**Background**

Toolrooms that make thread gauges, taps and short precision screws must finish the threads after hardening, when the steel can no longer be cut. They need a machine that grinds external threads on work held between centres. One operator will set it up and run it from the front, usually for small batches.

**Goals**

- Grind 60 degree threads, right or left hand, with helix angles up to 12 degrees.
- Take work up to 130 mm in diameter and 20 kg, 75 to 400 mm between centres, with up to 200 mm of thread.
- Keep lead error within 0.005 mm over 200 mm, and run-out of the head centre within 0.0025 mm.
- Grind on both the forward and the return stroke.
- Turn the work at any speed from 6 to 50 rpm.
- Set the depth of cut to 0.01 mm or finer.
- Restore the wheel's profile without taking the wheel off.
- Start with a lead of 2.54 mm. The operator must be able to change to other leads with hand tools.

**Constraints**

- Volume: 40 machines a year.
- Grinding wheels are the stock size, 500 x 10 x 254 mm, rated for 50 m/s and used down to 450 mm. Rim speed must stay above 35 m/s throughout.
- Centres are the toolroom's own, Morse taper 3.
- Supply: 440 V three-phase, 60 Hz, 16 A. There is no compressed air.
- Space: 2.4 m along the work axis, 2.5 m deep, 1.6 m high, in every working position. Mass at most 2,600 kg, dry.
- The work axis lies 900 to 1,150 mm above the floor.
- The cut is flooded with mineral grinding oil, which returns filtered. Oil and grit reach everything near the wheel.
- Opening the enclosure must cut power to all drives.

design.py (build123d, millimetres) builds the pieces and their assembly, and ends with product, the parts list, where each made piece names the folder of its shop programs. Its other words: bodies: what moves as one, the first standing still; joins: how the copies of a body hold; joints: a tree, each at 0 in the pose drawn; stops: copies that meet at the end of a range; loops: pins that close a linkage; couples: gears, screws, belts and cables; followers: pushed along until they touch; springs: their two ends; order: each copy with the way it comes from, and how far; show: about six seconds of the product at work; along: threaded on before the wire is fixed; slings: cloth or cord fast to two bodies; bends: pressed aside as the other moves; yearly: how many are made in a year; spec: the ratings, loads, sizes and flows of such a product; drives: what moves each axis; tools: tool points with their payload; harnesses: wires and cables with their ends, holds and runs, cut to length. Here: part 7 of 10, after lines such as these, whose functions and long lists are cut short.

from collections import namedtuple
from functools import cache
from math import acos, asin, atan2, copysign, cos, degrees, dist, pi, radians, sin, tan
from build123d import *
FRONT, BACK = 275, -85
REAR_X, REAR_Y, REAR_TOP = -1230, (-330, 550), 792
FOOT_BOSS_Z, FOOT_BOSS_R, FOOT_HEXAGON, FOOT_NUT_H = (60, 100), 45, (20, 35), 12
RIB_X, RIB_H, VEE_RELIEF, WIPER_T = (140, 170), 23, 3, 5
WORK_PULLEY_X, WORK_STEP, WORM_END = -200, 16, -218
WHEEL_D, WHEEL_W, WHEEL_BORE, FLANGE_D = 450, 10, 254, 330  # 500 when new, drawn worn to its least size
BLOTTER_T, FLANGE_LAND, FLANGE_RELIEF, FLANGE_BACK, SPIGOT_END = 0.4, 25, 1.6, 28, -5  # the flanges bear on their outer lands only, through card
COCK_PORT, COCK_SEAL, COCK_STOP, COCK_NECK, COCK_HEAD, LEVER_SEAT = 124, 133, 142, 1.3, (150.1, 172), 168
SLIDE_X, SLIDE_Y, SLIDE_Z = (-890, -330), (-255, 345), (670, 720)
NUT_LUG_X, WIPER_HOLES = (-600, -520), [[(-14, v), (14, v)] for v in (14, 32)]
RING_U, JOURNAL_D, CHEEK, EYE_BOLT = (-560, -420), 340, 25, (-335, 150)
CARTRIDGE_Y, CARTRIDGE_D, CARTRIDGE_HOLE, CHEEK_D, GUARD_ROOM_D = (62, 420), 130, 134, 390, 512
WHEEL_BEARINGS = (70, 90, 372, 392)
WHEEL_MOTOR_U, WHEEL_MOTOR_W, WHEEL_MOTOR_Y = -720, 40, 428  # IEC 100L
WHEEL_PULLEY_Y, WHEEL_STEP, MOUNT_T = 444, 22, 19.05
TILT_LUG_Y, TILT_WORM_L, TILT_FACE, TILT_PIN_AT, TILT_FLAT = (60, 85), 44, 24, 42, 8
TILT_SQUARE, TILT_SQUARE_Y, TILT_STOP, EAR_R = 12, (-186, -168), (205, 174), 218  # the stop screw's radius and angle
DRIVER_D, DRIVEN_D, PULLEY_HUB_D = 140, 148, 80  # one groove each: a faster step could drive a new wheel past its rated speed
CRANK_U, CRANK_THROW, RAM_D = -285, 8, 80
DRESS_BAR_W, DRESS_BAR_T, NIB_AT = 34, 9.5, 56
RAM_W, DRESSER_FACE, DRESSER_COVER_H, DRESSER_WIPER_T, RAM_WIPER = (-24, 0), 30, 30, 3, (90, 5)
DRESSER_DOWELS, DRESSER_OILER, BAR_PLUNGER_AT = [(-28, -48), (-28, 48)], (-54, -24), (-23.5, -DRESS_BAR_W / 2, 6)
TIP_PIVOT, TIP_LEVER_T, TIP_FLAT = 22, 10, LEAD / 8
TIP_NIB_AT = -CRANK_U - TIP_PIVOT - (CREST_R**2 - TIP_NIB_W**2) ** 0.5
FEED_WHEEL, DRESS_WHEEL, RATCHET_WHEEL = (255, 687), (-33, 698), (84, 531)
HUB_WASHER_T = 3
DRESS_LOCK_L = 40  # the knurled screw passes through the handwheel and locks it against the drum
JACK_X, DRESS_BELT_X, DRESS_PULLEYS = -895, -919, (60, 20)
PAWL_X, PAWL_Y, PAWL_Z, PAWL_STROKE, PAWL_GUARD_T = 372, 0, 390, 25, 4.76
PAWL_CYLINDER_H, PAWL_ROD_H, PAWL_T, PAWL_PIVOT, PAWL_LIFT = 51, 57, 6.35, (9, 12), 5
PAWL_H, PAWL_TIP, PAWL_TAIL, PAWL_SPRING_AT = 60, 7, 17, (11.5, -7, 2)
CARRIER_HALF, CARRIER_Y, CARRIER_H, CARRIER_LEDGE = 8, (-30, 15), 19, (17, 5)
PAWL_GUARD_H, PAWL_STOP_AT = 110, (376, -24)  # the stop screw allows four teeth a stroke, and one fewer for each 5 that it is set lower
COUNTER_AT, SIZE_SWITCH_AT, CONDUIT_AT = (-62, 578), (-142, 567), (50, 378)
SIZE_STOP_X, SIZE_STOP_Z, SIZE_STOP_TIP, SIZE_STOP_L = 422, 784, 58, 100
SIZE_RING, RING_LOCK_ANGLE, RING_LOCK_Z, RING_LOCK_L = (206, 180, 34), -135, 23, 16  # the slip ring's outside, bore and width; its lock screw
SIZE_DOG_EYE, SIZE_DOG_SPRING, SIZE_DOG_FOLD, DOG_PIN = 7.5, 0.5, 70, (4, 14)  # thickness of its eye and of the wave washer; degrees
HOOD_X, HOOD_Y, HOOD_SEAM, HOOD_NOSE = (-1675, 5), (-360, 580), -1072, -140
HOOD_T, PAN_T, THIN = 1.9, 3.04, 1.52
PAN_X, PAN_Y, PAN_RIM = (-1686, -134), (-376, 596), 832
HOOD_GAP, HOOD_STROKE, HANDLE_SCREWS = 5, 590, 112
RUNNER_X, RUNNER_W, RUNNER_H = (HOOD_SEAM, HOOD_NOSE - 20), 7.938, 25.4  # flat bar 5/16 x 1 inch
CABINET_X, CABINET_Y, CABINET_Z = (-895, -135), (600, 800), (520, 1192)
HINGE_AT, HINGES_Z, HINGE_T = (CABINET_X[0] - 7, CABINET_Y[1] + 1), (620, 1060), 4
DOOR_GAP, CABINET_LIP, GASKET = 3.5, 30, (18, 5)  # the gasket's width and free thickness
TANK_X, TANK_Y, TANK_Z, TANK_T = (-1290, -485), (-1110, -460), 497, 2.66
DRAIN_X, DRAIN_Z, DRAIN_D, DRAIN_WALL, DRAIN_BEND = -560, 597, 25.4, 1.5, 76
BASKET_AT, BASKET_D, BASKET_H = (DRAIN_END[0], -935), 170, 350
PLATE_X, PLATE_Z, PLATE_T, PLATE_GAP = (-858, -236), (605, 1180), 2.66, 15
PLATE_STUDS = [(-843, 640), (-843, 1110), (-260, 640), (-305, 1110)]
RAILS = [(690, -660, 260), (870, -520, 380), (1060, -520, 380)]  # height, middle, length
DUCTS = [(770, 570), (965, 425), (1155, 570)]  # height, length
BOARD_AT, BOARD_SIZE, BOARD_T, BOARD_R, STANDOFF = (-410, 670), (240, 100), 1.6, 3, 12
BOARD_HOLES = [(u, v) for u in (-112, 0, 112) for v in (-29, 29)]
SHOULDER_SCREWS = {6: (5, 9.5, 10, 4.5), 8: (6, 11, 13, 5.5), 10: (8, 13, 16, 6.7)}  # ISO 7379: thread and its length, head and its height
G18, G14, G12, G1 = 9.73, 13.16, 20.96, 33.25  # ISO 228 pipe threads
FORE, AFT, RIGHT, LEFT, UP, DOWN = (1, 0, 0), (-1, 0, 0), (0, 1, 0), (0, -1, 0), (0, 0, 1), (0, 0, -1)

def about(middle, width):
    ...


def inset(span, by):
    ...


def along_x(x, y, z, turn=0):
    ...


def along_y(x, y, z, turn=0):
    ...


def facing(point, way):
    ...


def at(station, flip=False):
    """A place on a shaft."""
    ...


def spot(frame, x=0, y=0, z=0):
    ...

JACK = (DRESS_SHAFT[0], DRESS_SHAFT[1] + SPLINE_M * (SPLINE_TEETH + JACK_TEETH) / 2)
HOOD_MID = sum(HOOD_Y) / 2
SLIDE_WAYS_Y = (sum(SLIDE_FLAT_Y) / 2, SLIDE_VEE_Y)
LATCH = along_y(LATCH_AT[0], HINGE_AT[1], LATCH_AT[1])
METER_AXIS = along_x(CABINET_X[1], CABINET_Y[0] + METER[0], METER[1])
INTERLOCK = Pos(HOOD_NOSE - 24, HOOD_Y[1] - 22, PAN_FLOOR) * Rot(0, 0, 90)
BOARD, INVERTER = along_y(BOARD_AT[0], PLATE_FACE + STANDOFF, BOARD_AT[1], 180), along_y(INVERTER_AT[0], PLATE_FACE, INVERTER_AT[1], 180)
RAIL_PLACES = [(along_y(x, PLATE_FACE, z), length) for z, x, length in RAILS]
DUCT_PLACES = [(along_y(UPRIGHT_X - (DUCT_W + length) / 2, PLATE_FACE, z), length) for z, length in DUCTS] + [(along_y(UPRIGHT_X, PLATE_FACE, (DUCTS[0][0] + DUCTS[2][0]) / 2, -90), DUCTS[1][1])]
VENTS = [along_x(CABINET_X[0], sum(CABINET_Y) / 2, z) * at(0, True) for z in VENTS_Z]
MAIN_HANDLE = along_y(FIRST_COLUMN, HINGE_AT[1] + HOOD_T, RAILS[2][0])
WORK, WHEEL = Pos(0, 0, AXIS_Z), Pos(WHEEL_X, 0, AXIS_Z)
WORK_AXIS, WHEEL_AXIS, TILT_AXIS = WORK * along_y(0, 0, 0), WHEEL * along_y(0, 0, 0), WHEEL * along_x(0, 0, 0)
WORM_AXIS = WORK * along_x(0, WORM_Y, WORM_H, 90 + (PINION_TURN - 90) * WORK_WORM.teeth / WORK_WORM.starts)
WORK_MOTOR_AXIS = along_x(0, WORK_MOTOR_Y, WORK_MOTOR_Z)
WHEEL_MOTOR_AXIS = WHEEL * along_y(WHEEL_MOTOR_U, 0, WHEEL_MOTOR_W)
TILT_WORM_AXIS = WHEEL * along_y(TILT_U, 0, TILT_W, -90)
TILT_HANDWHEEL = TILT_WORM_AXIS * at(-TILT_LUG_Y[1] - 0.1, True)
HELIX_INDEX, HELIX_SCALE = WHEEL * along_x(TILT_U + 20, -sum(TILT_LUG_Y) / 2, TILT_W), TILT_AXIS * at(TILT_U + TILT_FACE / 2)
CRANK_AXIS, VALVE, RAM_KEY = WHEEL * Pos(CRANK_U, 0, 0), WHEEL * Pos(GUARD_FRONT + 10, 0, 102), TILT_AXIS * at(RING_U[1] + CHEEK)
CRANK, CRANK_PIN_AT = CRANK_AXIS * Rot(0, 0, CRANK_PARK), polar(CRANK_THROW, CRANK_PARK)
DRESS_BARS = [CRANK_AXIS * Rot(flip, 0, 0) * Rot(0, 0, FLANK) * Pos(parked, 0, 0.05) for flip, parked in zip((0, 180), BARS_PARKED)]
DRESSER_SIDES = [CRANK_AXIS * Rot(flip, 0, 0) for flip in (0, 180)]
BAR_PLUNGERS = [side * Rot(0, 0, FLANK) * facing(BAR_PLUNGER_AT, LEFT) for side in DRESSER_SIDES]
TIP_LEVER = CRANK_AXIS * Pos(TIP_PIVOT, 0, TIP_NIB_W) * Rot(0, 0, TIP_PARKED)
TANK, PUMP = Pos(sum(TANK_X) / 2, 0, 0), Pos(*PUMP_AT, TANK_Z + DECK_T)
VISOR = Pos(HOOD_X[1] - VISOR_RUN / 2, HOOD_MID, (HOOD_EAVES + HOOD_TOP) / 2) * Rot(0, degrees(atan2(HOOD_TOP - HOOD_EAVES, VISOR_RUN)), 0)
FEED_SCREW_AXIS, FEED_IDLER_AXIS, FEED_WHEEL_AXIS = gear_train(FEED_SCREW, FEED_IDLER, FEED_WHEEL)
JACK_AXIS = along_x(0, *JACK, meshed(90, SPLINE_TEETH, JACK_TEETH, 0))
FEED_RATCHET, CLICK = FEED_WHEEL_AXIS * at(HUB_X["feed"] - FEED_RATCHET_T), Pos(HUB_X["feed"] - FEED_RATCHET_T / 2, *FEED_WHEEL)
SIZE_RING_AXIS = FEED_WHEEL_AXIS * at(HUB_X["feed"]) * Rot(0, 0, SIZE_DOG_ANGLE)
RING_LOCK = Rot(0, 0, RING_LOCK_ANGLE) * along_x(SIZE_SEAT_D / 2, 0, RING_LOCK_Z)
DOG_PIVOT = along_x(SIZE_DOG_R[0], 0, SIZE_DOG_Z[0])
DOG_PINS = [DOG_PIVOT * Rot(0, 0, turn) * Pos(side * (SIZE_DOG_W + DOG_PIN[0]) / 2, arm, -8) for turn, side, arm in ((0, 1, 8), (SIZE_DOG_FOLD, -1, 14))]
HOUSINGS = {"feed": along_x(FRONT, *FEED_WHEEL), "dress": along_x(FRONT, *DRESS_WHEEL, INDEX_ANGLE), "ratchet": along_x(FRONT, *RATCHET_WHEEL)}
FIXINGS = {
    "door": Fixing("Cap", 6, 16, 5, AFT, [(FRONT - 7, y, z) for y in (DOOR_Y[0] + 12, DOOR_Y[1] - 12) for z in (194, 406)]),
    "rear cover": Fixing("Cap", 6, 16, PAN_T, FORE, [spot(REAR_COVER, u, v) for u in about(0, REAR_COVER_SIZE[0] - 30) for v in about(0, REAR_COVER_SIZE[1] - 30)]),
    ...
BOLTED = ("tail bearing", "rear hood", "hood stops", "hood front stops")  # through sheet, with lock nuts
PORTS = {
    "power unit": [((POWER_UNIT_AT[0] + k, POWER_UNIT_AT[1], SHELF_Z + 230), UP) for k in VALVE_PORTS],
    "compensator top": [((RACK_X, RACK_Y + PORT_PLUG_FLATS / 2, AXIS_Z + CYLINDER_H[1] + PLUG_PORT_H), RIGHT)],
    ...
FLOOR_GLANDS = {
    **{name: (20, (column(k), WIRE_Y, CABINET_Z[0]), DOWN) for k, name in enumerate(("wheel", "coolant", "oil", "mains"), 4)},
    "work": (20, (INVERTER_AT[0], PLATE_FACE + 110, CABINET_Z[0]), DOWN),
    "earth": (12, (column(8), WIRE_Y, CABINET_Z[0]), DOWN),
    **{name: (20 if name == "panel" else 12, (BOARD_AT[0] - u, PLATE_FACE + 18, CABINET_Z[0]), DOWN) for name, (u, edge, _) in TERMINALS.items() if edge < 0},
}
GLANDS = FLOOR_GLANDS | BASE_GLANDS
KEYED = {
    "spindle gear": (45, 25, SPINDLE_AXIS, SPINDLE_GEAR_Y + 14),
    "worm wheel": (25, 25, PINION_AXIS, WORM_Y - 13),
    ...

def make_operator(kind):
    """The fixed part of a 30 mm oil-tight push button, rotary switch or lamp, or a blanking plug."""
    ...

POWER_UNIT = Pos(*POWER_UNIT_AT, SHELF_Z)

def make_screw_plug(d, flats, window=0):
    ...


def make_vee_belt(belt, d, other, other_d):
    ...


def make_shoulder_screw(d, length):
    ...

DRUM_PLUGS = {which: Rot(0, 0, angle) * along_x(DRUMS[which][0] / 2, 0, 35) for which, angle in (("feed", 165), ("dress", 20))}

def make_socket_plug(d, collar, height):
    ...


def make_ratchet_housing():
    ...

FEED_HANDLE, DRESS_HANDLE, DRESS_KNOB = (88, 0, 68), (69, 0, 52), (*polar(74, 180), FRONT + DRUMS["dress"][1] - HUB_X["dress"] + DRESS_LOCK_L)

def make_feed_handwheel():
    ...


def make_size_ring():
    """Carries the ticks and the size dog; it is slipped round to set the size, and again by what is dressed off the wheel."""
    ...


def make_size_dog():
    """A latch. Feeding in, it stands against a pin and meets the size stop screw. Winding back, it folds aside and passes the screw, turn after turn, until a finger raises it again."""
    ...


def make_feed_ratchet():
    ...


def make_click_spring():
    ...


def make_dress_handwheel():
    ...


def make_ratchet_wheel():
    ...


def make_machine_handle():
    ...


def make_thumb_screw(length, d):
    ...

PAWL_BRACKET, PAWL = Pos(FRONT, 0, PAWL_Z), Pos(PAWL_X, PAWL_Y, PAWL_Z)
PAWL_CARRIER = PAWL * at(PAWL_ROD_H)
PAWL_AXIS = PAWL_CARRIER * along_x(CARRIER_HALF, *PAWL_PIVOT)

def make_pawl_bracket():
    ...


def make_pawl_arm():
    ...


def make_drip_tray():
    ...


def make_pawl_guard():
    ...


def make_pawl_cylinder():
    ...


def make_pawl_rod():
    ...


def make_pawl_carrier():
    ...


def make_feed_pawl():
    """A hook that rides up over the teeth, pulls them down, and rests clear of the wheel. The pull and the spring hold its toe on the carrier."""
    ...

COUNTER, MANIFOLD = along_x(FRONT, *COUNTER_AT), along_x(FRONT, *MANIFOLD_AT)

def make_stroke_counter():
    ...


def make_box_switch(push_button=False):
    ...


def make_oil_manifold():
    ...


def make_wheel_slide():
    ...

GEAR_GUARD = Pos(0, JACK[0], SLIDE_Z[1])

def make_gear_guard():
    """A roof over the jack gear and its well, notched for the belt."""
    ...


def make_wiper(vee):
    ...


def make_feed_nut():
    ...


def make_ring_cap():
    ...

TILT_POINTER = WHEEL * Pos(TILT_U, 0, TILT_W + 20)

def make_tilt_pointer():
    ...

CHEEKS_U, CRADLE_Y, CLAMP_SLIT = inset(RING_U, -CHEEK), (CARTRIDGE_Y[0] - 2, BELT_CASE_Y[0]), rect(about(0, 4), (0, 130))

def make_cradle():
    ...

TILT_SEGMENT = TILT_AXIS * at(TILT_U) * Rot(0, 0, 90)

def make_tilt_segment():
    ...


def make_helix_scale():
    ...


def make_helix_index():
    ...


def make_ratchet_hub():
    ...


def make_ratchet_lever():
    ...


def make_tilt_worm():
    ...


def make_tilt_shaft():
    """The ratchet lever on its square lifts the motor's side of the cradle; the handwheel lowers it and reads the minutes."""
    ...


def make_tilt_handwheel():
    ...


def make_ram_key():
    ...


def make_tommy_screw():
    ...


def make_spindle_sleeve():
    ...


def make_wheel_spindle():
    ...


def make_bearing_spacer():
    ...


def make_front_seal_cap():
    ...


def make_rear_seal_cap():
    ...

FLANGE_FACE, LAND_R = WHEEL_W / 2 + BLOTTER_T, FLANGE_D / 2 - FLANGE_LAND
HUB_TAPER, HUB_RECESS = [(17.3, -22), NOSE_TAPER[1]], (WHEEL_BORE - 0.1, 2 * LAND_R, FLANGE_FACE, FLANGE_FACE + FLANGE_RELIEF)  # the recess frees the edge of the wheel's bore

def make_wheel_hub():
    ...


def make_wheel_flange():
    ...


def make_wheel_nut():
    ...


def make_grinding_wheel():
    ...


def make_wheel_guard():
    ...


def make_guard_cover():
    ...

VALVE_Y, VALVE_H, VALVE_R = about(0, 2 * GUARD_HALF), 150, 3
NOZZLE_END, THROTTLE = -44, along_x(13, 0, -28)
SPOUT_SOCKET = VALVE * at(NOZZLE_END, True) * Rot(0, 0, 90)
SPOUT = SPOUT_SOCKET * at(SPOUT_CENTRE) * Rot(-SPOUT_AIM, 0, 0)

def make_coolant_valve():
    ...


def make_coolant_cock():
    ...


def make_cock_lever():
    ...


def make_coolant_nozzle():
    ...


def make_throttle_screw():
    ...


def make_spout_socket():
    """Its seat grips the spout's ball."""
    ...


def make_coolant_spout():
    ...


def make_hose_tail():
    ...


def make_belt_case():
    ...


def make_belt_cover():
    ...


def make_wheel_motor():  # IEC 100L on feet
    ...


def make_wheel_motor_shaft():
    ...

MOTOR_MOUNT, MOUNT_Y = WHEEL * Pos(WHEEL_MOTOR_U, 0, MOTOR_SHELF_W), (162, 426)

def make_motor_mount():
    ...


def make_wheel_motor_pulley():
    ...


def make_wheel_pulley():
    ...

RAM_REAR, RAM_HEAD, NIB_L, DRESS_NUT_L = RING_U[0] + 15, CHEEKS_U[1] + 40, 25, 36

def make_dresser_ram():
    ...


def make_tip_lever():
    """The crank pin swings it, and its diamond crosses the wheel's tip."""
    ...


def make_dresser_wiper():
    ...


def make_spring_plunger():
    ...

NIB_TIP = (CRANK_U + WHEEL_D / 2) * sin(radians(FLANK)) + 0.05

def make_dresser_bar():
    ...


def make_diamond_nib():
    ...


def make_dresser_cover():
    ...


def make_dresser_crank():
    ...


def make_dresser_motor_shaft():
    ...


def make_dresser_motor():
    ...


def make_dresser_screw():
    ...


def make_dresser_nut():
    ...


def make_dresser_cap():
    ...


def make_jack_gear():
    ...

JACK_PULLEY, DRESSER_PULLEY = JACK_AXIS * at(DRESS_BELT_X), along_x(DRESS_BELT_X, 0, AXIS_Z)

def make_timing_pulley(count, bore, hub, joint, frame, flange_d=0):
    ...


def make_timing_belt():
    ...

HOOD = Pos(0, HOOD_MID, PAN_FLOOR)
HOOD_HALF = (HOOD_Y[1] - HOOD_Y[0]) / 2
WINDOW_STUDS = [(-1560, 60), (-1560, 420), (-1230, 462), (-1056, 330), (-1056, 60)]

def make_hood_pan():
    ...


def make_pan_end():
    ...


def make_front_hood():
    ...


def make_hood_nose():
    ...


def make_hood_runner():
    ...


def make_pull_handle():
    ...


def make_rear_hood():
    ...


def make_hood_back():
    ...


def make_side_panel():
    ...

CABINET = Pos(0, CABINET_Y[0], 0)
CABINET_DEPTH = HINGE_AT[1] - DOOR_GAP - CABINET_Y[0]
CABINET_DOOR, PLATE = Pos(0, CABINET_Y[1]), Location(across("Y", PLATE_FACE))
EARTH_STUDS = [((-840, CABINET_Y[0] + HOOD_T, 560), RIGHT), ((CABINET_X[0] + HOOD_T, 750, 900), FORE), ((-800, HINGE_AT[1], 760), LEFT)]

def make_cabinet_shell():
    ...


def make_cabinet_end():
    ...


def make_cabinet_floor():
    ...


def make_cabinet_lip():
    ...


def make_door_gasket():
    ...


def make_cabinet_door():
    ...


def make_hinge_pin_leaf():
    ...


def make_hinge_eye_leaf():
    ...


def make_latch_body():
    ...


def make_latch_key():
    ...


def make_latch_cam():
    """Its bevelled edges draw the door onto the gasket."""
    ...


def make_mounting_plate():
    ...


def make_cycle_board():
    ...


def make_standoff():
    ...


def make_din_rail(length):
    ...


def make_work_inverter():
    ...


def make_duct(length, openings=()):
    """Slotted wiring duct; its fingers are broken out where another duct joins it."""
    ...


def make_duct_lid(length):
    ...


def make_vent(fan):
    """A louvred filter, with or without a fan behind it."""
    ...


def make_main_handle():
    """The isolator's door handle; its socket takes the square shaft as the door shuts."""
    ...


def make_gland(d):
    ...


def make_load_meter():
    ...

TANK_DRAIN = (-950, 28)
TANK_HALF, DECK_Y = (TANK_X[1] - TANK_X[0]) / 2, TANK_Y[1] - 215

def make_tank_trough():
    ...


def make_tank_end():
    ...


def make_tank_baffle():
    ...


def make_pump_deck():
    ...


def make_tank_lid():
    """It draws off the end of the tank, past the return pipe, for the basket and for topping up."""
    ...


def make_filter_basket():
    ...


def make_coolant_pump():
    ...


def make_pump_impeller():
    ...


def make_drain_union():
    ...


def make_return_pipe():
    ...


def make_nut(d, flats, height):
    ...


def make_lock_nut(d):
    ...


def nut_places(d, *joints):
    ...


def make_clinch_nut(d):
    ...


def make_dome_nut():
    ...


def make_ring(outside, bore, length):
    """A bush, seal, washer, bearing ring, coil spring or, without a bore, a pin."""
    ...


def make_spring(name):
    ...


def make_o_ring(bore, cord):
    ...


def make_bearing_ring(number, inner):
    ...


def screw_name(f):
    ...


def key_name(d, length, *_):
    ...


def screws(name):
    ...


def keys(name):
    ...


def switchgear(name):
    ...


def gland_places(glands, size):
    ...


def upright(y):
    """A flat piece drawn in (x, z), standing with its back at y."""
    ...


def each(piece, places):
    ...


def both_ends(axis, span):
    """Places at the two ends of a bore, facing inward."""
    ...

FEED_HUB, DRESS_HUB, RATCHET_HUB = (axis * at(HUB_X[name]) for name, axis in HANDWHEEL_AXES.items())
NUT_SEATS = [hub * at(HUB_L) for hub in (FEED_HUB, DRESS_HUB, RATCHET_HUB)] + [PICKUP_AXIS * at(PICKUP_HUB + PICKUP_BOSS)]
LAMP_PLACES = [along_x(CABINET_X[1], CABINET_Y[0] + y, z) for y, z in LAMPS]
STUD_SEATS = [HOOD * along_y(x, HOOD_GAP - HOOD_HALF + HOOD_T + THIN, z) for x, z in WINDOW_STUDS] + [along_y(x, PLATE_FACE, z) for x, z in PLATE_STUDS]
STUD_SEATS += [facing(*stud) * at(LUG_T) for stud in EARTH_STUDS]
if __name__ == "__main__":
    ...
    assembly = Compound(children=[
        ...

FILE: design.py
        HOUSINGS["dress"] * DRUM_PLUGS["dress"] * make_socket_plug(G14, 18, 13),  # Dress housing plug-1
        HOUSINGS["ratchet"] * make_ratchet_housing(),  # Ratchet housing-1
        FEED_HUB * make_feed_handwheel(),  # Feed handwheel-1
        SIZE_RING_AXIS * make_size_ring(),  # Size ring-1
        SIZE_RING_AXIS * DOG_PIVOT * make_size_dog(),  # Size dog-1
        SIZE_RING_AXIS * DOG_PIVOT * make_shoulder_screw(6, SIZE_DOG_EYE + SIZE_DOG_SPRING),  # Size dog pivot-1
        SIZE_RING_AXIS * DOG_PIVOT * at(SIZE_DOG_EYE) * make_ring(10, 6.2, SIZE_DOG_SPRING),  # Size dog washer-1
        *each(make_ring(DOG_PIN[0], 0, DOG_PIN[1]), [SIZE_RING_AXIS * pin for pin in DOG_PINS]),  # Size dog pin
        SIZE_RING_AXIS * RING_LOCK * at(RING_LOCK_L) * make_thumb_screw(RING_LOCK_L, 24),  # Ring lock screw-1
        FEED_RATCHET * make_feed_ratchet(),  # Feed ratchet-1
        CLICK * make_click_spring(),  # Click spring-1
        DRESS_HUB * make_dress_handwheel(),  # Dress handwheel-1
        RATCHET_HUB * make_ratchet_wheel(),  # Ratchet wheel-1
        *each(make_machine_handle(), [FEED_HUB * Pos(*FEED_HANDLE), DRESS_HUB * Pos(*DRESS_HANDLE)]),  # Machine handle
        DRESS_HUB * Pos(*DRESS_KNOB) * make_thumb_screw(DRESS_LOCK_L, 36),  # Dial knob-1
        along_y(SIZE_STOP_X, FEED_WHEEL[0] + SIZE_STOP_TIP + SIZE_STOP_L, SIZE_STOP_Z) * make_thumb_screw(SIZE_STOP_L, 50),  # Size stop screw-1
        *each(make_ring(32, 13, HUB_WASHER_T), NUT_SEATS + [WORM_AXIS * at(WORK_PULLEY_X, True)]),  # Hub washer
        *each(make_dome_nut(), [seat * at(HUB_WASHER_T) for seat in NUT_SEATS]),  # Dome nut
        WHEEL_AXIS * at(WHEEL_PULLEY_Y + 2 * WHEEL_STEP) * make_ring(37, 21, HUB_WASHER_T),  # Pulley washer-1
        WORM_AXIS * at(WORK_PULLEY_X - HUB_WASHER_T, True) * make_lock_nut(12),  # Pulley nut-1
        *each(make_lock_nut(5), nut_places(5, *BOLTED)),  # Lock nut M5
        *each(make_lock_nut(8), nut_places(8, *BOLTED)),  # Lock nut M8
        PAWL_BRACKET * make_pawl_bracket(),  # Pawl bracket-1
        PAWL_BRACKET * make_pawl_arm(),  # Pawl arm-1
        PAWL_BRACKET * make_drip_tray(),  # Drip tray-1
        PAWL_BRACKET * make_pawl_guard(),  # Pawl guard-1
        PAWL * make_pawl_cylinder(),  # Pawl cylinder-1
        PAWL * make_pawl_rod(),  # Pawl rod-1
        PAWL_CARRIER * make_pawl_carrier(),  # Pawl carrier-1
        PAWL_CARRIER * along_x(CARRIER_HALF + 0.1, 0, 0) * make_feed_pawl(),  # Feed pawl-1
        PAWL_AXIS * make_shoulder_screw(6, PAWL_T + 0.2),  # Pawl pivot-1
        PAWL_CARRIER * Pos(*PAWL_SPRING_AT) * make_spring("Pawl spring"),  # Pawl spring-1
        Pos(*PAWL_STOP_AT, PAWL_Z + PAWL_GUARD_H) * make_nut(6, 10, 5.2),  # Pawl stop nut-1
        COUNTER * make_stroke_counter(),  # Stroke counter-1
        along_x(FRONT, *SIZE_SWITCH_AT) * make_box_switch(True),  # Size switch-1
        MANIFOLD * make_oil_manifold(),  # Oil manifold-1
        WHEEL * make_wheel_slide(),  # Wheel slide-1
        GEAR_GUARD * make_gear_guard(),  # Gear guard-1
        *each(make_wiper(False), [along_x(x, SLIDE_WAYS_Y[0], SLIDE_Z[0]) for x in (SLIDE_X[0] - WIPER_T, SLIDE_X[1])]),  # Flat wiper
        *each(make_wiper(True), [along_x(x, SLIDE_WAYS_Y[1], SLIDE_Z[0]) for x in (SLIDE_X[0] - WIPER_T, SLIDE_X[1])]),  # Vee wiper
        FEED_SCREW_AXIS * at(NUT_LUG_X[0]) * make_feed_nut(),  # Feed nut-1
        WHEEL * make_ring_cap(),  # Ring cap-1
        WHEEL * make_cradle(),  # Cradle-1
        TILT_SEGMENT * make_tilt_segment(),  # Tilt segment-1
        TILT_WORM_AXIS * make_tilt_worm(),  # Tilt worm-1
        TILT_WORM_AXIS * make_tilt_shaft(),  # Tilt shaft-1
        TILT_WORM_AXIS * along_x(-14, 0, TILT_PIN_AT) * make_ring(5, 0, 28),  # Worm pin-1
        TILT_POINTER * make_tilt_pointer(),  # Tilt pointer-1
        TILT_HANDWHEEL * make_tilt_handwheel(),  # Tilt handwheel-1
        HELIX_SCALE * make_helix_scale(),  # Helix scale-1
        HELIX_INDEX * make_helix_index(),  # Helix index-1
        TILT_WORM_AXIS * make_ratchet_hub(),  # Tilt ratchet hub-1
        TILT_WORM_AXIS * make_ratchet_lever(),  # Tilt ratchet lever-1
        TILT_WORM_AXIS * at(TILT_SQUARE_Y[0], True) * make_ring(18, 6.4, 1.6),  # Tilt ratchet washer-1
        WHEEL * Pos(sum(RING_U) / 2, 0, JOURNAL_D / 2 - 0.04) * Rot(0, 0, 90) * make_tommy_screw(),  # Tilt clamp screw-1
        WHEEL_AXIS * make_spindle_sleeve(),  # Spindle sleeve-1
        WHEEL_AXIS * make_wheel_spindle(),  # Wheel spindle-1
        *each(make_bearing_ring("7210", True), [WHEEL_AXIS * at(y) for y in WHEEL_BEARINGS]),  # Wheel bearing inner
        *each(make_bearing_ring("7210", False), [WHEEL_AXIS * at(y) for y in WHEEL_BEARINGS]),  # Wheel bearing outer
        WHEEL_AXIS * at(WHEEL_BEARINGS[1] + 20) * make_bearing_spacer(),  # Bearing spacer-1
        WHEEL_AXIS * at(WHEEL_BEARINGS[2] - 4) * make_ring(89, 74, 4),  # Preload washer-1
        WHEEL_AXIS * at(CARTRIDGE_Y[0], True) * make_front_seal_cap(),  # Front seal cap-1
        WHEEL_AXIS * at(CARTRIDGE_Y[1]) * make_rear_seal_cap(),  # Rear seal cap-1
        WHEEL_AXIS * at(CARTRIDGE_Y[0] - 12) * make_ring(75, 60, 7),  # Front shaft seal-1
        WHEEL_AXIS * at(CARTRIDGE_Y[1] + 11) * make_ring(55, 40, 7),  # Rear shaft seal-1
        WHEEL_AXIS * make_wheel_hub(),  # Wheel hub-1
        WHEEL_AXIS * make_grinding_wheel(),  # Grinding wheel-1
        *each(make_ring(FLANGE_D + 2, WHEEL_BORE, BLOTTER_T), both_ends(WHEEL_AXIS, about(0, 2 * FLANGE_FACE))),  # Wheel blotter
        WHEEL_AXIS * make_wheel_flange(),  # Wheel flange-1
        WHEEL_AXIS * at(HUB_TAPER[0][1], True) * make_wheel_nut(),  # Wheel nut-1
        WHEEL * make_wheel_guard(),  # Wheel guard-1
        WHEEL * make_guard_cover(),  # Guard cover-1
        VALVE * make_coolant_valve(),  # Coolant valve-1
        VALVE * make_coolant_cock(),  # Coolant cock-1
        VALVE * at(COCK_SEAL) * make_o_ring(9, 1.5),  # Cock seal-1
        VALVE * make_coolant_nozzle(),  # Coolant nozzle-1
        VALVE * make_cock_lever(),  # Cock lever-1
        VALVE * THROTTLE * make_throttle_screw(),  # Throttle screw-1
        SPOUT_SOCKET * make_spout_socket(),  # Spout socket-1
        SPOUT * make_coolant_spout(),  # Coolant spout-1
        VALVE * along_y(0, VALVE_Y[1], COCK_PORT) * make_hose_tail(),  # Hose tail-1
        WHEEL * make_belt_case(),  # Belt case-1
        WHEEL * make_belt_cover(),  # Belt cover-1
        MOTOR_MOUNT * make_motor_mount(),  # Motor mount-1
        *each(make_ring(20, 10.5, 2), [facing(p, DOWN) for p in FIXINGS["motor mount"].places]),  # Mount washer
        *each(make_nut(10, 16, 8.4), [Pos(*p) * at(FIXINGS["wheel motor"].grip) for p in FIXINGS["wheel motor"].places]),  # Motor nut
        WHEEL_MOTOR_AXIS * make_wheel_motor(),  # Wheel motor-1
        WHEEL_MOTOR_AXIS * make_wheel_motor_shaft(),  # Wheel motor shaft-1
        WHEEL_MOTOR_AXIS * at(WHEEL_PULLEY_Y) * make_wheel_motor_pulley(),  # Wheel motor pulley-1
        WHEEL_AXIS * at(WHEEL_PULLEY_Y) * make_wheel_pulley(),  # Wheel pulley-1
        WHEEL_AXIS * at(WHEEL_PULLEY_Y + WHEEL_STEP / 2) * make_vee_belt("SPA", DRIVEN_D, (WHEEL_MOTOR_U, -WHEEL_MOTOR_W), DRIVER_D),  # Wheel belt-1
        WHEEL * make_dresser_ram(),  # Dresser ram-1
        RAM_KEY * make_ram_key(),  # Ram key-1
        *each(make_dresser_bar(), DRESS_BARS),  # Dresser bar
        *each(make_diamond_nib(), [bar * facing((NIB_AT, NIB_TIP, DRESS_BAR_T / 2), LEFT) for bar in DRESS_BARS] + [TIP_LEVER * along_x(TIP_NIB_AT, 0, 0)]),  # Diamond nib

        CRANK_AXIS * make_dresser_cover(),  # Dresser cover-1
        TIP_LEVER * make_tip_lever(),  # Tip lever-1
        CRANK_AXIS * Pos(TIP_PIVOT, 0) * at(RAM_W[0], True) * make_shoulder_screw(8, TIP_LEVER_T + 0.1),  # Tip pivot-1
        *each(make_spring_plunger(), BAR_PLUNGERS),  # Bar plunger
        *each(make_dresser_wiper(), DRESSER_SIDES),  # Dresser wiper
        *each(make_ring(6, 0, 24), [CRANK_AXIS * Pos(*p, -14) for p in DRESSER_DOWELS]),  # Dresser dowel
        TILT_AXIS * at(CHEEKS_U[1], True) * make_ring(RAM_WIPER[0], RAM_D - 0.04, RAM_WIPER[1]),  # Ram wiper-1
        CRANK * make_dresser_crank(),  # Dresser crank-1
        CRANK_AXIS * make_dresser_motor(),  # Dresser motor-1
        CRANK * make_dresser_motor_shaft(),  # Dresser motor shaft-1
        TILT_AXIS * make_dresser_screw(),  # Dresser screw-1
        TILT_AXIS * at(RAM_REAR) * make_dresser_nut(),  # Dresser nut-1
        TILT_AXIS * at(RING_U[0] - CHEEK) * make_dresser_cap(),  # Dresser cap-1
        JACK_AXIS * at(JACK_X) * make_jack_gear(),  # Jack gear-1
        JACK_PULLEY * make_timing_pulley(DRESS_PULLEYS[0], 30, 23, "jack pulley", JACK_PULLEY),  # Jack pulley-1
        DRESSER_PULLEY * make_timing_pulley(DRESS_PULLEYS[1], 10, 30.9, "dresser pulley", DRESSER_PULLEY, 36),  # Dresser pulley-1
        along_x(DRESS_BELT_X, *JACK) * make_timing_belt(),  # Dresser belt-1
        HOOD * make_hood_pan(),  # Hood pan-1
        along_x(PAN_X[0] - PAN_T, HOOD_MID, REAR_TOP) * make_pan_end(),  # Pan end-1
        INTERLOCK * make_box_switch(),  # Hood interlock-1
        HOOD * make_front_hood(),  # Front hood-1
        HOOD * make_hood_nose(),  # Hood nose-1
        *each(make_hood_runner(), [HOOD * Pos(0, side * (HOOD_HALF + RUNNER_W / 2)) for side in (-1, 1)]),  # Hood runner
        VISOR * make_pull_handle(),  # Hood handle-1
        HOOD * make_rear_hood(),  # Rear hood-1
        HOOD * along_x(HOOD_X[0] - HOOD_T, 0, 0) * make_hood_back(),  # Hood back-1
        HOOD * upright(HOOD_GAP - HOOD_HALF + HOOD_T + THIN) * make_side_panel(),  # Side panel-1
        *each(make_ring(5, 0, 10), [HOOD * along_y(x, HOOD_GAP - HOOD_HALF, z) for x, z in WINDOW_STUDS]),  # Panel stud
        CABINET * make_cabinet_shell(),  # Cabinet shell-1
        CABINET * at(CABINET_Z[1] - HOOD_T) * make_cabinet_end(),  # Cabinet end-1
        *each(make_cabinet_lip(), [CABINET * along_y(0, CABINET_DEPTH - HOOD_T, z) for z in inset(CABINET_Z, (CABINET_LIP + HOOD_T) / 2)]),  # Cabinet lip
        CABINET * make_door_gasket(),  # Door gasket-1
        CABINET * at(CABINET_Z[0]) * make_cabinet_floor(),  # Cabinet floor-1
        CABINET_DOOR * make_cabinet_door(),  # Cabinet door-1
        *each(make_hinge_pin_leaf(), [Pos(*HINGE_AT, z) for z in HINGES_Z]),  # Hinge pin leaf
        *each(make_hinge_eye_leaf(), [Pos(*HINGE_AT, z) for z in HINGES_Z]),  # Hinge eye leaf
        *each(make_clinch_nut(5), [along_x(CABINET_X[0] + HOOD_T, y, z) for _, y, z in FIXINGS["hinges"].places]),  # Clinch nut
        *each(make_clinch_nut(4), [place * at(HOOD_T) for place in nut_places(4, "main handle")]),  # Handle nut
        LATCH * make_latch_body(),  # Latch body-1
        LATCH * at(0, True) * make_nut(22, 27, 2.8),  # Latch nut-1
        LATCH * make_latch_key(),  # Latch key-1
        LATCH * make_latch_cam(),  # Latch cam-1
        *each(make_ring(5, 0, 30), [CABINET * along_y(x, 0, z) for x, z in PLATE_STUDS]),  # Plate stud
        *each(make_ring(10, 5.3, PLATE_GAP), [CABINET * along_y(x, HOOD_T, z) for x, z in PLATE_STUDS]),  # Plate spacer
        *each(make_ring(5, 0, 16), [facing(*stud) * at(-HOOD_T) for stud in EARTH_STUDS]),  # Earth stud
        PLATE * make_mounting_plate(),  # Mounting plate-1
        *each(make_ring(10, 5.3, 1), STUD_SEATS),  # Stud washer
        *each(make_nut(5, 8, 4.7), [seat * at(1) for seat in STUD_SEATS]),  # Stud nut
        RAIL_PLACES[0][0] * make_din_rail(RAILS[0][2]),  # Terminal rail-1
        *[place * make_din_rail(length) for place, length in RAIL_PLACES[1:]],  # DIN rail
        *[place * make_duct(length) for place, length in DUCT_PLACES[::2]],  # Long duct
        DUCT_PLACES[1][0] * make_duct(DUCTS[1][1]),  # Short duct-1
        DUCT_PLACES[3][0] * make_duct(DUCTS[1][1], [z - DUCT_PLACES[3][0].position.Z for z, _ in DUCTS]),  # Upright duct-1
        *[place * make_duct_lid(length) for place, length in DUCT_PLACES[::2]],  # Long duct lid
        *[place * make_duct_lid(length) for place, length in DUCT_PLACES[1::2]],  # Short duct lid
        *each(make_standoff(), [BOARD * Pos(*p, -STANDOFF) for p in BOARD_HOLES]),  # Standoff
        BOARD * make_cycle_board(),  # Cycle board-1
        VENTS[0] * make_vent(True),  # Filter fan-1
        VENTS[1] * make_vent(False),  # Outlet filter-1
        MAIN_HANDLE * make_main_handle(),  # Main handle-1
        *each(make_gland(20), gland_places(GLANDS, 20)),  # Gland M20
        *each(make_gland(12), gland_places(GLANDS, 12)),  # Gland M12
        *each(make_nut(20, 24, 3), [p * at(-HOOD_T, True) for p in gland_places(FLOOR_GLANDS, 20)]),  # Gland nut M20
        *each(make_nut(12, 15, 3), [p * at(-HOOD_T, True) for p in gland_places(FLOOR_GLANDS, 12)]),  # Gland nut M12
        *switchgear("Isolator"),  # Isolator
        *switchgear("Motor breaker"),  # Motor breaker
        *switchgear("Control supply"),  # Control supply
        *switchgear("Safety relay"),  # Safety relay
        INVERTER * make_work_inverter(),  # Work inverter-1
        *switchgear("Contactor"),  # Contactor
        *switchgear("Terminal strip"),  # Terminal strip
        METER_AXIS * make_load_meter(),  # Load meter-1
        *each(make_operator("lamp"), LAMP_PLACES),  # Pilot lamp
        TANK * make_tank_trough(),  # Tank trough-1
        *each(make_tank_end(), [TANK * upright(y) for y in (TANK_Y[0] + TANK_T, TANK_Y[1])]),  # Tank end
        *each(make_tank_baffle(), [TANK * upright(y) for y in (DECK_Y - 160, DECK_Y - 10)]),  # Tank baffle
        facing((TANK_X[0], *TANK_DRAIN), AFT) * make_ring(27, G12, 15),  # Drain socket-1
        facing((TANK_X[0] - 15, *TANK_DRAIN), AFT) * make_screw_plug(G12, 22),  # Tank plug-1
        TANK * at(TANK_Z) * make_pump_deck(),  # Pump deck-1
        *each(make_nut(8, 14, 6.5), nut_places(8, "pump")),  # Weld nut
        TANK * at(TANK_Z) * make_tank_lid(),  # Tank lid-1
        Pos(*BASKET_AT, TANK_T) * make_filter_basket(),  # Filter basket-1
        PUMP * make_coolant_pump(),  # Coolant pump-1
        PUMP * make_pump_impeller(),  # Pump impeller-1
        facing((DRAIN_X, REAR_Y[0] - 4, DRAIN_Z), LEFT) * make_drain_union(),  # Drain union-1
        Location() * make_return_pipe(),  # Return pipe-1
        *screws("Button screw M3x8"),  # Button screw M3x8
        *screws("Button screw M3x16"),  # Button screw M3x16
        *screws("Button screw M5x8"),  # Button screw M5x8
        *screws("Button screw M5x10"),  # Button screw M5x10
        *screws("Button screw M5x12"),  # Button screw M5x12
        *screws("Button screw M6x16"),  # Button screw M6x16
        *screws("Button screw M6x20"),  # Button screw M6x20
        *screws("Button screw M8x16"),  # Button screw M8x16
        *screws("Cap screw M4x12"),  # Cap screw M4x12
        *screws("Cap screw M4x25"),  # Cap screw M4x25
        *screws("Cap screw M4x30"),  # Cap screw M4x30
        *screws("Cap screw M4x40"),  # Cap screw M4x40
        *screws("Cap screw M5x8"),  # Cap screw M5x8
        *screws("Cap screw M5x10"),  # Cap screw M5x10
        *screws("Cap screw M5x12"),  # Cap screw M5x12
        *screws("Cap screw M5x16"),  # Cap screw M5x16
        *screws("Cap screw M5x20"),  # Cap screw M5x20
        *screws("Cap screw M5x30"),  # Cap screw M5x30
        *screws("Cap screw M5x35"),  # Cap screw M5x35
        *screws("Cap screw M5x60"),  # Cap screw M5x60
        *screws("Cap screw M6x10"),  # Cap screw M6x10
        *screws("Cap screw M6x16"),  # Cap screw M6x16
        *screws("Cap screw M6x25"),  # Cap screw M6x25
        *screws("Cap screw M6x30"),  # Cap screw M6x30
        *screws("Cap screw M6x35"),  # Cap screw M6x35
        *screws("Cap screw M8x16"),  # Cap screw M8x16
        *screws("Cap screw M8x20"),  # Cap screw M8x20
        *screws("Cap screw M8x25"),  # Cap screw M8x25
        *screws("Cap screw M8x35"),  # Cap screw M8x35
        *screws("Cap screw M8x40"),  # Cap screw M8x40
        *screws("Cap screw M8x90"),  # Cap screw M8x90
        *screws("Cap screw M10x16"),  # Cap screw M10x16
        *screws("Cap screw M10x20"),  # Cap screw M10x20
        *screws("Cap screw M10x30"),  # Cap screw M10x30
        *screws("Cap screw M10x35"),  # Cap screw M10x35
        *screws("Cap screw M10x40"),  # Cap screw M10x40
        *screws("Cap screw M10x50"),  # Cap screw M10x50
        *screws("Cap screw M12x30"),  # Cap screw M12x30
        *screws("Cap screw M16x50"),  # Cap screw M16x50
        *screws("Cap screw M16x70"),  # Cap screw M16x70
        *screws("Hex screw M8x60"),  # Hex screw M8x60
        *screws("Hex screw M8x90"),  # Hex screw M8x90
        *screws("Hex screw M10x40"),  # Hex screw M10x40
        *screws("Hex screw M10x50"),  # Hex screw M10x50
        *screws("Set screw M4x4"),  # Set screw M4x4
        *screws("Set screw M4x8"),  # Set screw M4x8
        *screws("Set screw M5x6"),  # Set screw M5x6
        *screws("Set screw M6x6"),  # Set screw M6x6
        *screws("Set screw M6x10"),  # Set screw M6x10
        *screws("Set screw M6x12"),  # Set screw M6x12
        *screws("Set screw M8x8"),  # Set screw M8x8
        *screws("Set screw M8x20"),  # Set screw M8x20
        *keys("Key 5x5x16"),  # Key 5x5x16
        *keys("Key 5x5x25"),  # Key 5x5x25
        *keys("Key 6x6x20"),  # Key 6x6x20
        *keys("Key 8x7x18"),  # Key 8x7x18
        *keys("Key 8x7x25"),  # Key 8x7x25
        *keys("Key 8x7x40"),  # Key 8x7x40
    ])


# =====================================================================================================
# Product
def of(*names):
    """Copies by name: "Dog" is Dog-1, "Dog 2" is Dog-2, "Dog 1..2" is both."""
    copies = []
    for name in names:
        piece, _, count = name.rpartition(" ")
        if not count[0].isdigit():
            piece, count = name, "1"
        copies += [f"{piece}-{n}" for n in range(int(count.split("..")[0]), int(count.split("..")[-1]) + 1)]
    return copies


def numbered(sets):
    """The copies of each (joint, piece, count), numbered as in the assembly."""
    used, copies = {}, {}
    for joint, piece, count in sets:
        copies[joint] = [f"{piece}-{used.get(piece, 0) + n + 1}" for n in range(count)]
        used[piece] = used.get(piece, 0) + count
    return copies


SCREW = numbered((joint, screw_name(f), len(f.places)) for joint, f in FIXINGS.items())
KEY = numbered((joint, key_name(*k), 1) for joint, k in KEYED.items())
LOCK_NUT = numbered((name, f"Lock nut M{FIXINGS[name].d}", len(FIXINGS[name].places)) for name in BOLTED)
UNION = numbered((name, "Throttle union" if name == "pawl cylinder" else "Pipe union", len(ports)) for name, ports in PORTS.items())
GLAND = numbered((name, f"Gland M{d}", 1) for name, (d, _, _) in GLANDS.items())
RAIL, DUCT = of("Terminal rail", "DIN rail 1..2"), of("Long duct 1", "Short duct", "Long duct 2", "Upright duct")
PAINT, DARK_PAINT, TANK_PAINT, BLACK = "#b4b5a4 paint", "#6a655a paint", "#57432f paint", "blackened steel"


def thread(male, d, pitch, start, end, **more):
    return {"male": male, "d": d, "pitch": pitch, **{k: p if isinstance(p, tuple) else (0, 0, p) for k, p in (("from", start), ("to", end))}, **more}


def port_threads(name, frame):
    return [thread(False, 8, 1, *[spot(frame.inverse() * facing(*port), 0, 0, z) for z in (0, -8)]) for port in PORTS[name]]


def screw_threads(name, frame):
    f = FIXINGS[name]
    return [thread(False, f.d, {3: 0.5, 4: 0.7, 5: 0.8}[f.d], *[spot(frame.inverse() * facing(p, f.way), 0, 0, z) for z in (f.grip, f.length + f.d / 2)]) for p in f.places]


def made(material, finish, *names):
    return {name: {"folder": name.lower().replace(" ", "_"), "material": material, "finish": finish} for name in names}


def bought(what, finish="steel", grams=None, *threads, material="steel", **more):
    return {"bought": what, "finish": finish, "material": material, **({"grams": grams} if grams else {}), **({"threads": list(threads)} if threads else {}), **more}


DEVICE_THREAD = thread(True, 30, 1.5, 0, -14)
SELECTOR, POTENTIOMETER = "30 mm selector switch 24 V, detented", "30 mm potentiometer 10 k with knob"
START_BUTTON, STOP_BUTTON = "30 mm push button 24 V, black", "30 mm stop button 24 V, red"
WORK_MOTOR = "three-phase motor 440 V 1.1 kW 1750 rpm on feet"
WHEEL_MOTOR = "three-phase motor 440 V 2.2 kW 1750 rpm IEC 100L"
DRESSER_MOTOR = "gear motor 24 V 15 W 2 rpm with offset shaft and park switch"
COOLANT_PUMP = "immersion coolant pump motor 440 V 0.55 kW 80 l/min"
PAWL_CYLINDER = "compact hydraulic cylinder 16 x 25, 35 bar, with a non-rotating rod"
OVERTRAVEL_SWITCH = "roller plunger limit switch 24 V, IP67, two positive-opening contacts"
TILT_RATCHET = "reversible ratchet lever 300 mm for a 12 mm square"
SWIVEL_NOZZLE = "ball swivel coolant nozzle M16x1 with friction seat, tube 7 x 5.5"
PIECES = {
    **made("cast iron GJL-300", PAINT, "Base", "Workhead"),
    **made("cast iron GJL-300", DARK_PAINT, "Wheel slide", "Cradle", "Ring cap", "Holder bracket", "Feed panel", "Tailstock body"),
    **made("cast iron GJL-300", "cast iron", "Table", "Way plate", "Tailstock base", "Dresser ram", "Lead sleeve"),
    **made("cast iron", PAINT, "Access door", "Control panel", "Left lid", "Right lid", "End cover", "Pawl bracket", "Pawl arm", "Drip tray", "Trip lever", "Stop arm"),
    **made("cast iron", "cast iron", "Feed housing", "Dress housing", "Ratchet housing", "Work motor pulley", "Worm pulley", "Wheel motor pulley", "Wheel pulley", "Dresser cover", "Dresser cap",
           "Feed handwheel", "Dress handwheel", "Pickup handwheel", "Tilt handwheel"),
    **made("ductile iron GJS-600", "cast iron", "Ratchet wheel"),
    **made("ductile iron", DARK_PAINT, "Wheel guard", "Guard cover"),
    **made("aluminium A356", "aluminium", "Belt case", "Belt cover"),
    **made("aluminium 5052-H32", "aluminium", "Data plate", "Helix scale"),
    **made("brass C360", "#45443c paint", "Upper name plate", "Lower name plate"),
    **made("brass C360", "nickel", "Coolant valve", "Coolant cock", "Cock lever", "Coolant nozzle"),
    **made("brass C260", "brass", "Roller cage", "Vee cage"),
    **made("bronze CuSn12", "bronze", "Master nut", "Feed nut", "Dresser nut", "Setover nut", "Work worm wheel", "Tilt segment"),
    **made("alloy steel 42CrMo4", "steel", "Work spindle", "Wheel spindle", "Quill", "Screw holder", "Rack piston", "Feed screw", "Dresser shaft", "Dresser screw", "Long pinion", "Work worm",
           "Spindle gear", "Feed pinion", "Dress pinion", "Ratchet pinion", "Idler pinion", "Tilt worm", "Pickup shaft"),
    **made("tool steel O1", "steel", "Master screw", "Feed pawl"),
    **made("steel C45", "steel", "Feed gear", "Idler gear", "Jack gear", "Size ring", "Tip lever", "Idler stud", "Spindle sleeve", "Bearing spacer", "Front seal cap", "Rear seal cap", "Wheel hub",
           "Wheel flange", "Dresser bar", "Dresser crank", "Ram key", "Tilt shaft", "Slide bar", "Nut cap", "Stop plug", "Port plug", "Start hub", "Start lever", "Clamp nut", "Clamp lever", "Quill handle",
           "Setover screw", "Setover dial", "Dog"),
    **made("steel C45", BLACK, "Nose ring", "Driver plate", "Seat plug", "Pinion cap", "Worm cap", "Spring cap", "Setover cap", "Quill lever", "Fork", "Feed ratchet", "Dial index", "Dog nut", "Tee bolt",
           "Size dog", "Pawl carrier", "Limit cam"),
    **made("mild steel S235", PAINT, "Motor plate", "Rear cover", "Pawl guard", "Hood pan", "Pan end", "Hood runner", "Return pipe"),
    **made("mild steel S235", DARK_PAINT, "Motor mount"),
    **made("mild steel S235", TANK_PAINT, "Tank trough", "Tank end", "Tank baffle", "Pump deck", "Tank lid"),
    **made("steel DC01", PAINT, "Front hood", "Hood nose", "Rear hood", "Hood back", "Guard plate", "Guard band", "Guard lid", "Cabinet shell", "Cabinet end", "Cabinet floor", "Cabinet lip", "Cabinet door"),
    **made("FR4", "green plastic", "Cycle board"),
    **made("steel DC01", "#4a3a32 paint", "Side panel"),
    **made("galvanised steel DX51D", "zinc steel", "Mounting plate", "Tilt pointer", "Helix index", "Way skirt", "Gear guard"),
    **made("spring steel", "steel", "Click spring"),
    "Levelling foot": bought("levelling foot M24 with hexagon, swivel pad 100", BLACK, None, thread(True, 24, 3, FOOT_HEXAGON[1], FOOT_BOSS_Z[1] + 10)),
    "Foot locknut": bought("thin nut M24", "zinc steel", None, thread(False, 24, 3, 0, FOOT_NUT_H)),
    "Selector switch": bought(SELECTOR, "chrome", 100, DEVICE_THREAD),
    "Selector lever": bought(SELECTOR, "black plastic", material="bakelite"),
    "Start button": bought(START_BUTTON, "chrome", 90, DEVICE_THREAD),
    "Start plunger": bought(START_BUTTON, "black plastic", material="bakelite"),
    "Stop button": bought(STOP_BUTTON, "chrome", 90, DEVICE_THREAD),
    "Stop plunger": bought(STOP_BUTTON, "#a8323c plastic", material="bakelite"),
    "Speed knob": bought(POTENTIOMETER, "chrome", 90, DEVICE_THREAD),
    "Speed dial": bought(POTENTIOMETER, "chrome", material="aluminium"),
    "Blanking plug": bought("30 mm blanking plug", PAINT, 40, DEVICE_THREAD),
    "Pilot lamp": bought("30 mm pilot lamp 24 V 1 W", "white plastic", 80, DEVICE_THREAD),
    "Ring nut": bought("ring nut M30x1.5", "zinc steel", None, thread(False, 30, 1.5, 0, 5)),
    "Power unit": bought("hydraulic power unit 440 V 0.37 kW, 3 l/min, 20 bar, with filter and valves", DARK_PAINT, 22000, *port_threads("power unit", POWER_UNIT)),
    "Way roller": bought("cylindrical roller DIN 5402 8 x 12"),
    "Table stop pin": {"bought": "ISO2338 12x50"},
    "Drive pin": {"bought": "ISO2338 10x40"},
    "Quill pin": {"bought": "ISO2338 10x60"},
    "Worm pin": {"bought": "ISO2338 5x28"},
    "Pipe union": bought("push-in union M8x1 for 4 mm tube, 80 bar", "brass", None, thread(True, 8, 1, 0, -6), material="brass"),
    "Pipe clip": bought("P-clip for 4 mm tube, M4", "black plastic", material="PA6"),
    "Cam switch case": bought("rotary cam switch 24 V, three detented positions", PAINT, 350),
    "Cam switch shaft": bought("rotary cam switch 24 V, three detented positions"),
    "Work bearing inner": bought("angular contact ball bearing 7010 P4"),
    "Work bearing outer": bought("angular contact ball bearing 7010 P4"),
    "Wheel bearing inner": bought("angular contact ball bearing 7210 P4"),
    "Wheel bearing outer": bought("angular contact ball bearing 7210 P4"),
    "Gear bearing inner": {"bought": "BEARING 6004"},
    "Gear bearing outer": {"bought": "BEARING 6004"},
    "Thrust housing washer": bought("thrust ball bearing 51105"),
    "Thrust shaft washer": bought("thrust ball bearing 51105"),
    "Bearing locknut": bought("locknut KMK 10 with its locking insert", BLACK, None, thread(False, 50, 1.5, 0, 11)),
    "Steady bush": bought("oil-filled sintered bronze bush 48 x 60 x 40", "bronze", material="bronze"),
    "Oil meter": bought("piston metering unit M8x1, 0.03 ml a pulse of 12 to 45 bar, with drip tube", "brass", None, thread(True, 8, 1, 0, -7), material="brass"),
    "Lid seal": bought("felt ring 84 x 100 x 3", "grey plastic", material="felt"),
    "Nose seal": bought("shaft seal 62 x 75 x 7", "black rubber", material="rubber NBR"),
    "Feed bush": bought("oil-filled sintered bronze bush 25 x 32 x 20", "bronze", material="bronze"),
    "Idler bush": bought("oil-filled sintered bronze bush 18 x 22 x 20", "bronze", material="bronze"),
    "Feed housing plug": bought("socket screw plug G1/2", BLACK, None, thread(True, G12, 1.814, 0, -12)),
    "Dress housing plug": bought("breather plug G1/4", BLACK, None, thread(True, G14, 1.337, 0, -12)),
    "Throttle screw": bought("knurled screw M8 x 10 with sealing patch, brass", "nickel", None, thread(True, 8, 1.25, 1, -10), material="brass"),
    "Preload washer": bought("wave spring washer 89 x 74, 900 N at 4 mm", material="spring steel"),
    "Front shaft seal": bought("shaft seal 60 x 75 x 7", "black rubber", material="rubber NBR"),
    "Rear shaft seal": bought("shaft seal 40 x 55 x 7", "black rubber", material="rubber NBR"),
    "Flat wiper": bought("steel-backed way wiper 54", "black rubber", material="rubber NBR"),
    "Vee wiper": bought("steel-backed way wiper for a 90 degree vee", "black rubber", material="rubber NBR"),
    "Dresser wiper": bought("steel-backed wiper, cut to the dresser bar", "black rubber", material="rubber NBR"),
    "Ram wiper": bought("steel-cased wiper ring 80 x 90 x 5", "black rubber", material="rubber NBR"),
    "Bar plunger": bought("spring plunger M6 with bronze pin and locking patch, 30 N", BLACK, None, thread(True, 6, 1, 1.5, 21.5)),
    "Tip pivot": bought("shoulder screw 8 x 10, M6", BLACK, None, thread(True, 6, 1, 0, -SHOULDER_SCREWS[8][1])),
    "Dresser dowel": {"bought": "ISO2338 6x24"},
    "Hood interlock": bought("vane-operated safety switch 24 V, two contacts", "yellow plastic", 80, material="PBT-GF30"),
    "Limit switch": bought(OVERTRAVEL_SWITCH, DARK_PAINT, 250),
    "Limit plunger": bought(OVERTRAVEL_SWITCH),
    "Drain union": bought("compression union G1 for 25.4 pipe", "zinc steel", None, thread(True, G1, 2.309, 0, -18)),
    "Centre": bought("dead centre DIN 806 MT3"),
    "Grinding wheel": bought("vitrified alumina grinding wheel 500 x 10 x 254, 50 m/s", "#8d8578 plastic", 2400, material="ceramic"),
    "Wheel blotter": bought("grinding wheel blotter 332 x 254 x 0.4", "#8d8578 plastic", material="card"),
    "Diamond nib": bought("single-point dressing diamond 0.5 ct, shank 6 x 25"),
    **made("spring steel", "steel", "Holder spring", "Quill spring", "Pawl spring"),
    "Piston seal": bought("PTFE glide ring 20 x 15.1 x 2.2 with its NBR energiser", "black rubber", material="rubber NBR"),
    "Cock seal": {"bought": "ORING 9x1.5"},
    "Gaiter": bought("oil-proof cloth gaiter with draw cords", "#eedc96 plastic", 250, material="fabric"),
    "Work motor": bought(WORK_MOTOR, PAINT, 60000, *screw_threads("terminal box", WORK_MOTOR_AXIS)),
    "Work motor shaft": bought(WORK_MOTOR),
    "Wheel motor": bought(WHEEL_MOTOR, DARK_PAINT, 32000),
    "Wheel motor shaft": bought(WHEEL_MOTOR),
    "Dresser motor": bought(DRESSER_MOTOR, "black paint", 900),
    "Dresser motor shaft": bought(DRESSER_MOTOR),
    "Coolant pump": bought(COOLANT_PUMP, "#2c2620 paint", 19000),
    "Pump impeller": bought(COOLANT_PUMP, "steel", 2000),
    "Filter basket": bought("stainless mesh filter basket 170 x 350, 50 micron", "steel", 600, material="stainless steel 304"),
    "Conduit": bought("flexible steel conduit M25", "#7d735f paint", 180, thread(True, 25, 1.5, 0, -14)),
    "Work belt": bought("V-belt SPZ 1737", "black rubber", material="rubber"),
    "Wheel belt": bought("V-belt SPA 1900", "black rubber", material="rubber"),
    "Dresser belt": bought("timing belt 5M 910 x 15", "black rubber", material="rubber"),
    "Jack pulley": bought("timing pulley 5M, 60 teeth", "steel", None, *screw_threads("jack pulley", JACK_PULLEY)),
    "Dresser pulley": bought("timing pulley 5M, 20 teeth", "steel", None, thread(False, 4, 0.7, (0, 13, 25), (0, 5, 25))),
    "Guard pillar": bought("hexagon spacer M8 x 117", "zinc steel", None, thread(False, 8, 1.25, 0, 18), thread(True, 8, 1.25, 117, 131)),
    "Shoulder screw": bought("shoulder screw ISO 7379 10 x 22", BLACK, None, thread(True, 8, 1.25, 0, -13)),
    "Oil cup": bought("oil cup M8x1", "steel", 30, thread(True, 8, 1, 0, -8)),
    "Check nut": {"bought": "ISO4035 M20x1.5"},  # in pairs that lock each other on the feed shafts; the wheel pulley's tightens as it runs
    "Wheel nut": bought("collar nut M24x1.5, collar 56, left-hand thread", BLACK, None, thread(False, 24, 1.5, 0, 14, left=True)),
    "Pulley nut": {"bought": "ISO7040 M12"},
    "Dome nut": {"bought": "DIN1587 M12"},
    "Hub washer": bought("hardened washer 13 x 32 x 3"),
    "Pulley washer": bought("hardened washer 21 x 37 x 3"),
    "Thrust collar": bought("hardened and ground spacer ring 25 x 40 x 8"),
    "Stud nut": {"bought": "ISO4032 M5"},
    "Panel stud": {"bought": "STUD M5x10"},
    "Plate stud": {"bought": "STUD M5x30"},
    "Stud washer": {"bought": "ISO7089 M5"},
    "Mount washer": {"bought": "ISO7089 M10"},
    "Motor nut": {"bought": "ISO4032 M10"},
    "Way dowel": {"bought": "ISO2338 10x40"},
    "Dog locknut": {"bought": "ISO4035 M8"},
    "Workhead packing": bought("thick washer DIN 7349 17 x 40 x 6, ground to fit"),
    "Pickup spring": bought("disc spring DIN 2093 C 40 x 20.4 x 1, 650 N at 1.9 mm", BLACK, material="spring steel"),
    "Tail bearing": bought("self-aligning plain flange bearing 20, two bolts 65 apart", "black plastic", 45, material="PA6-GF30"),
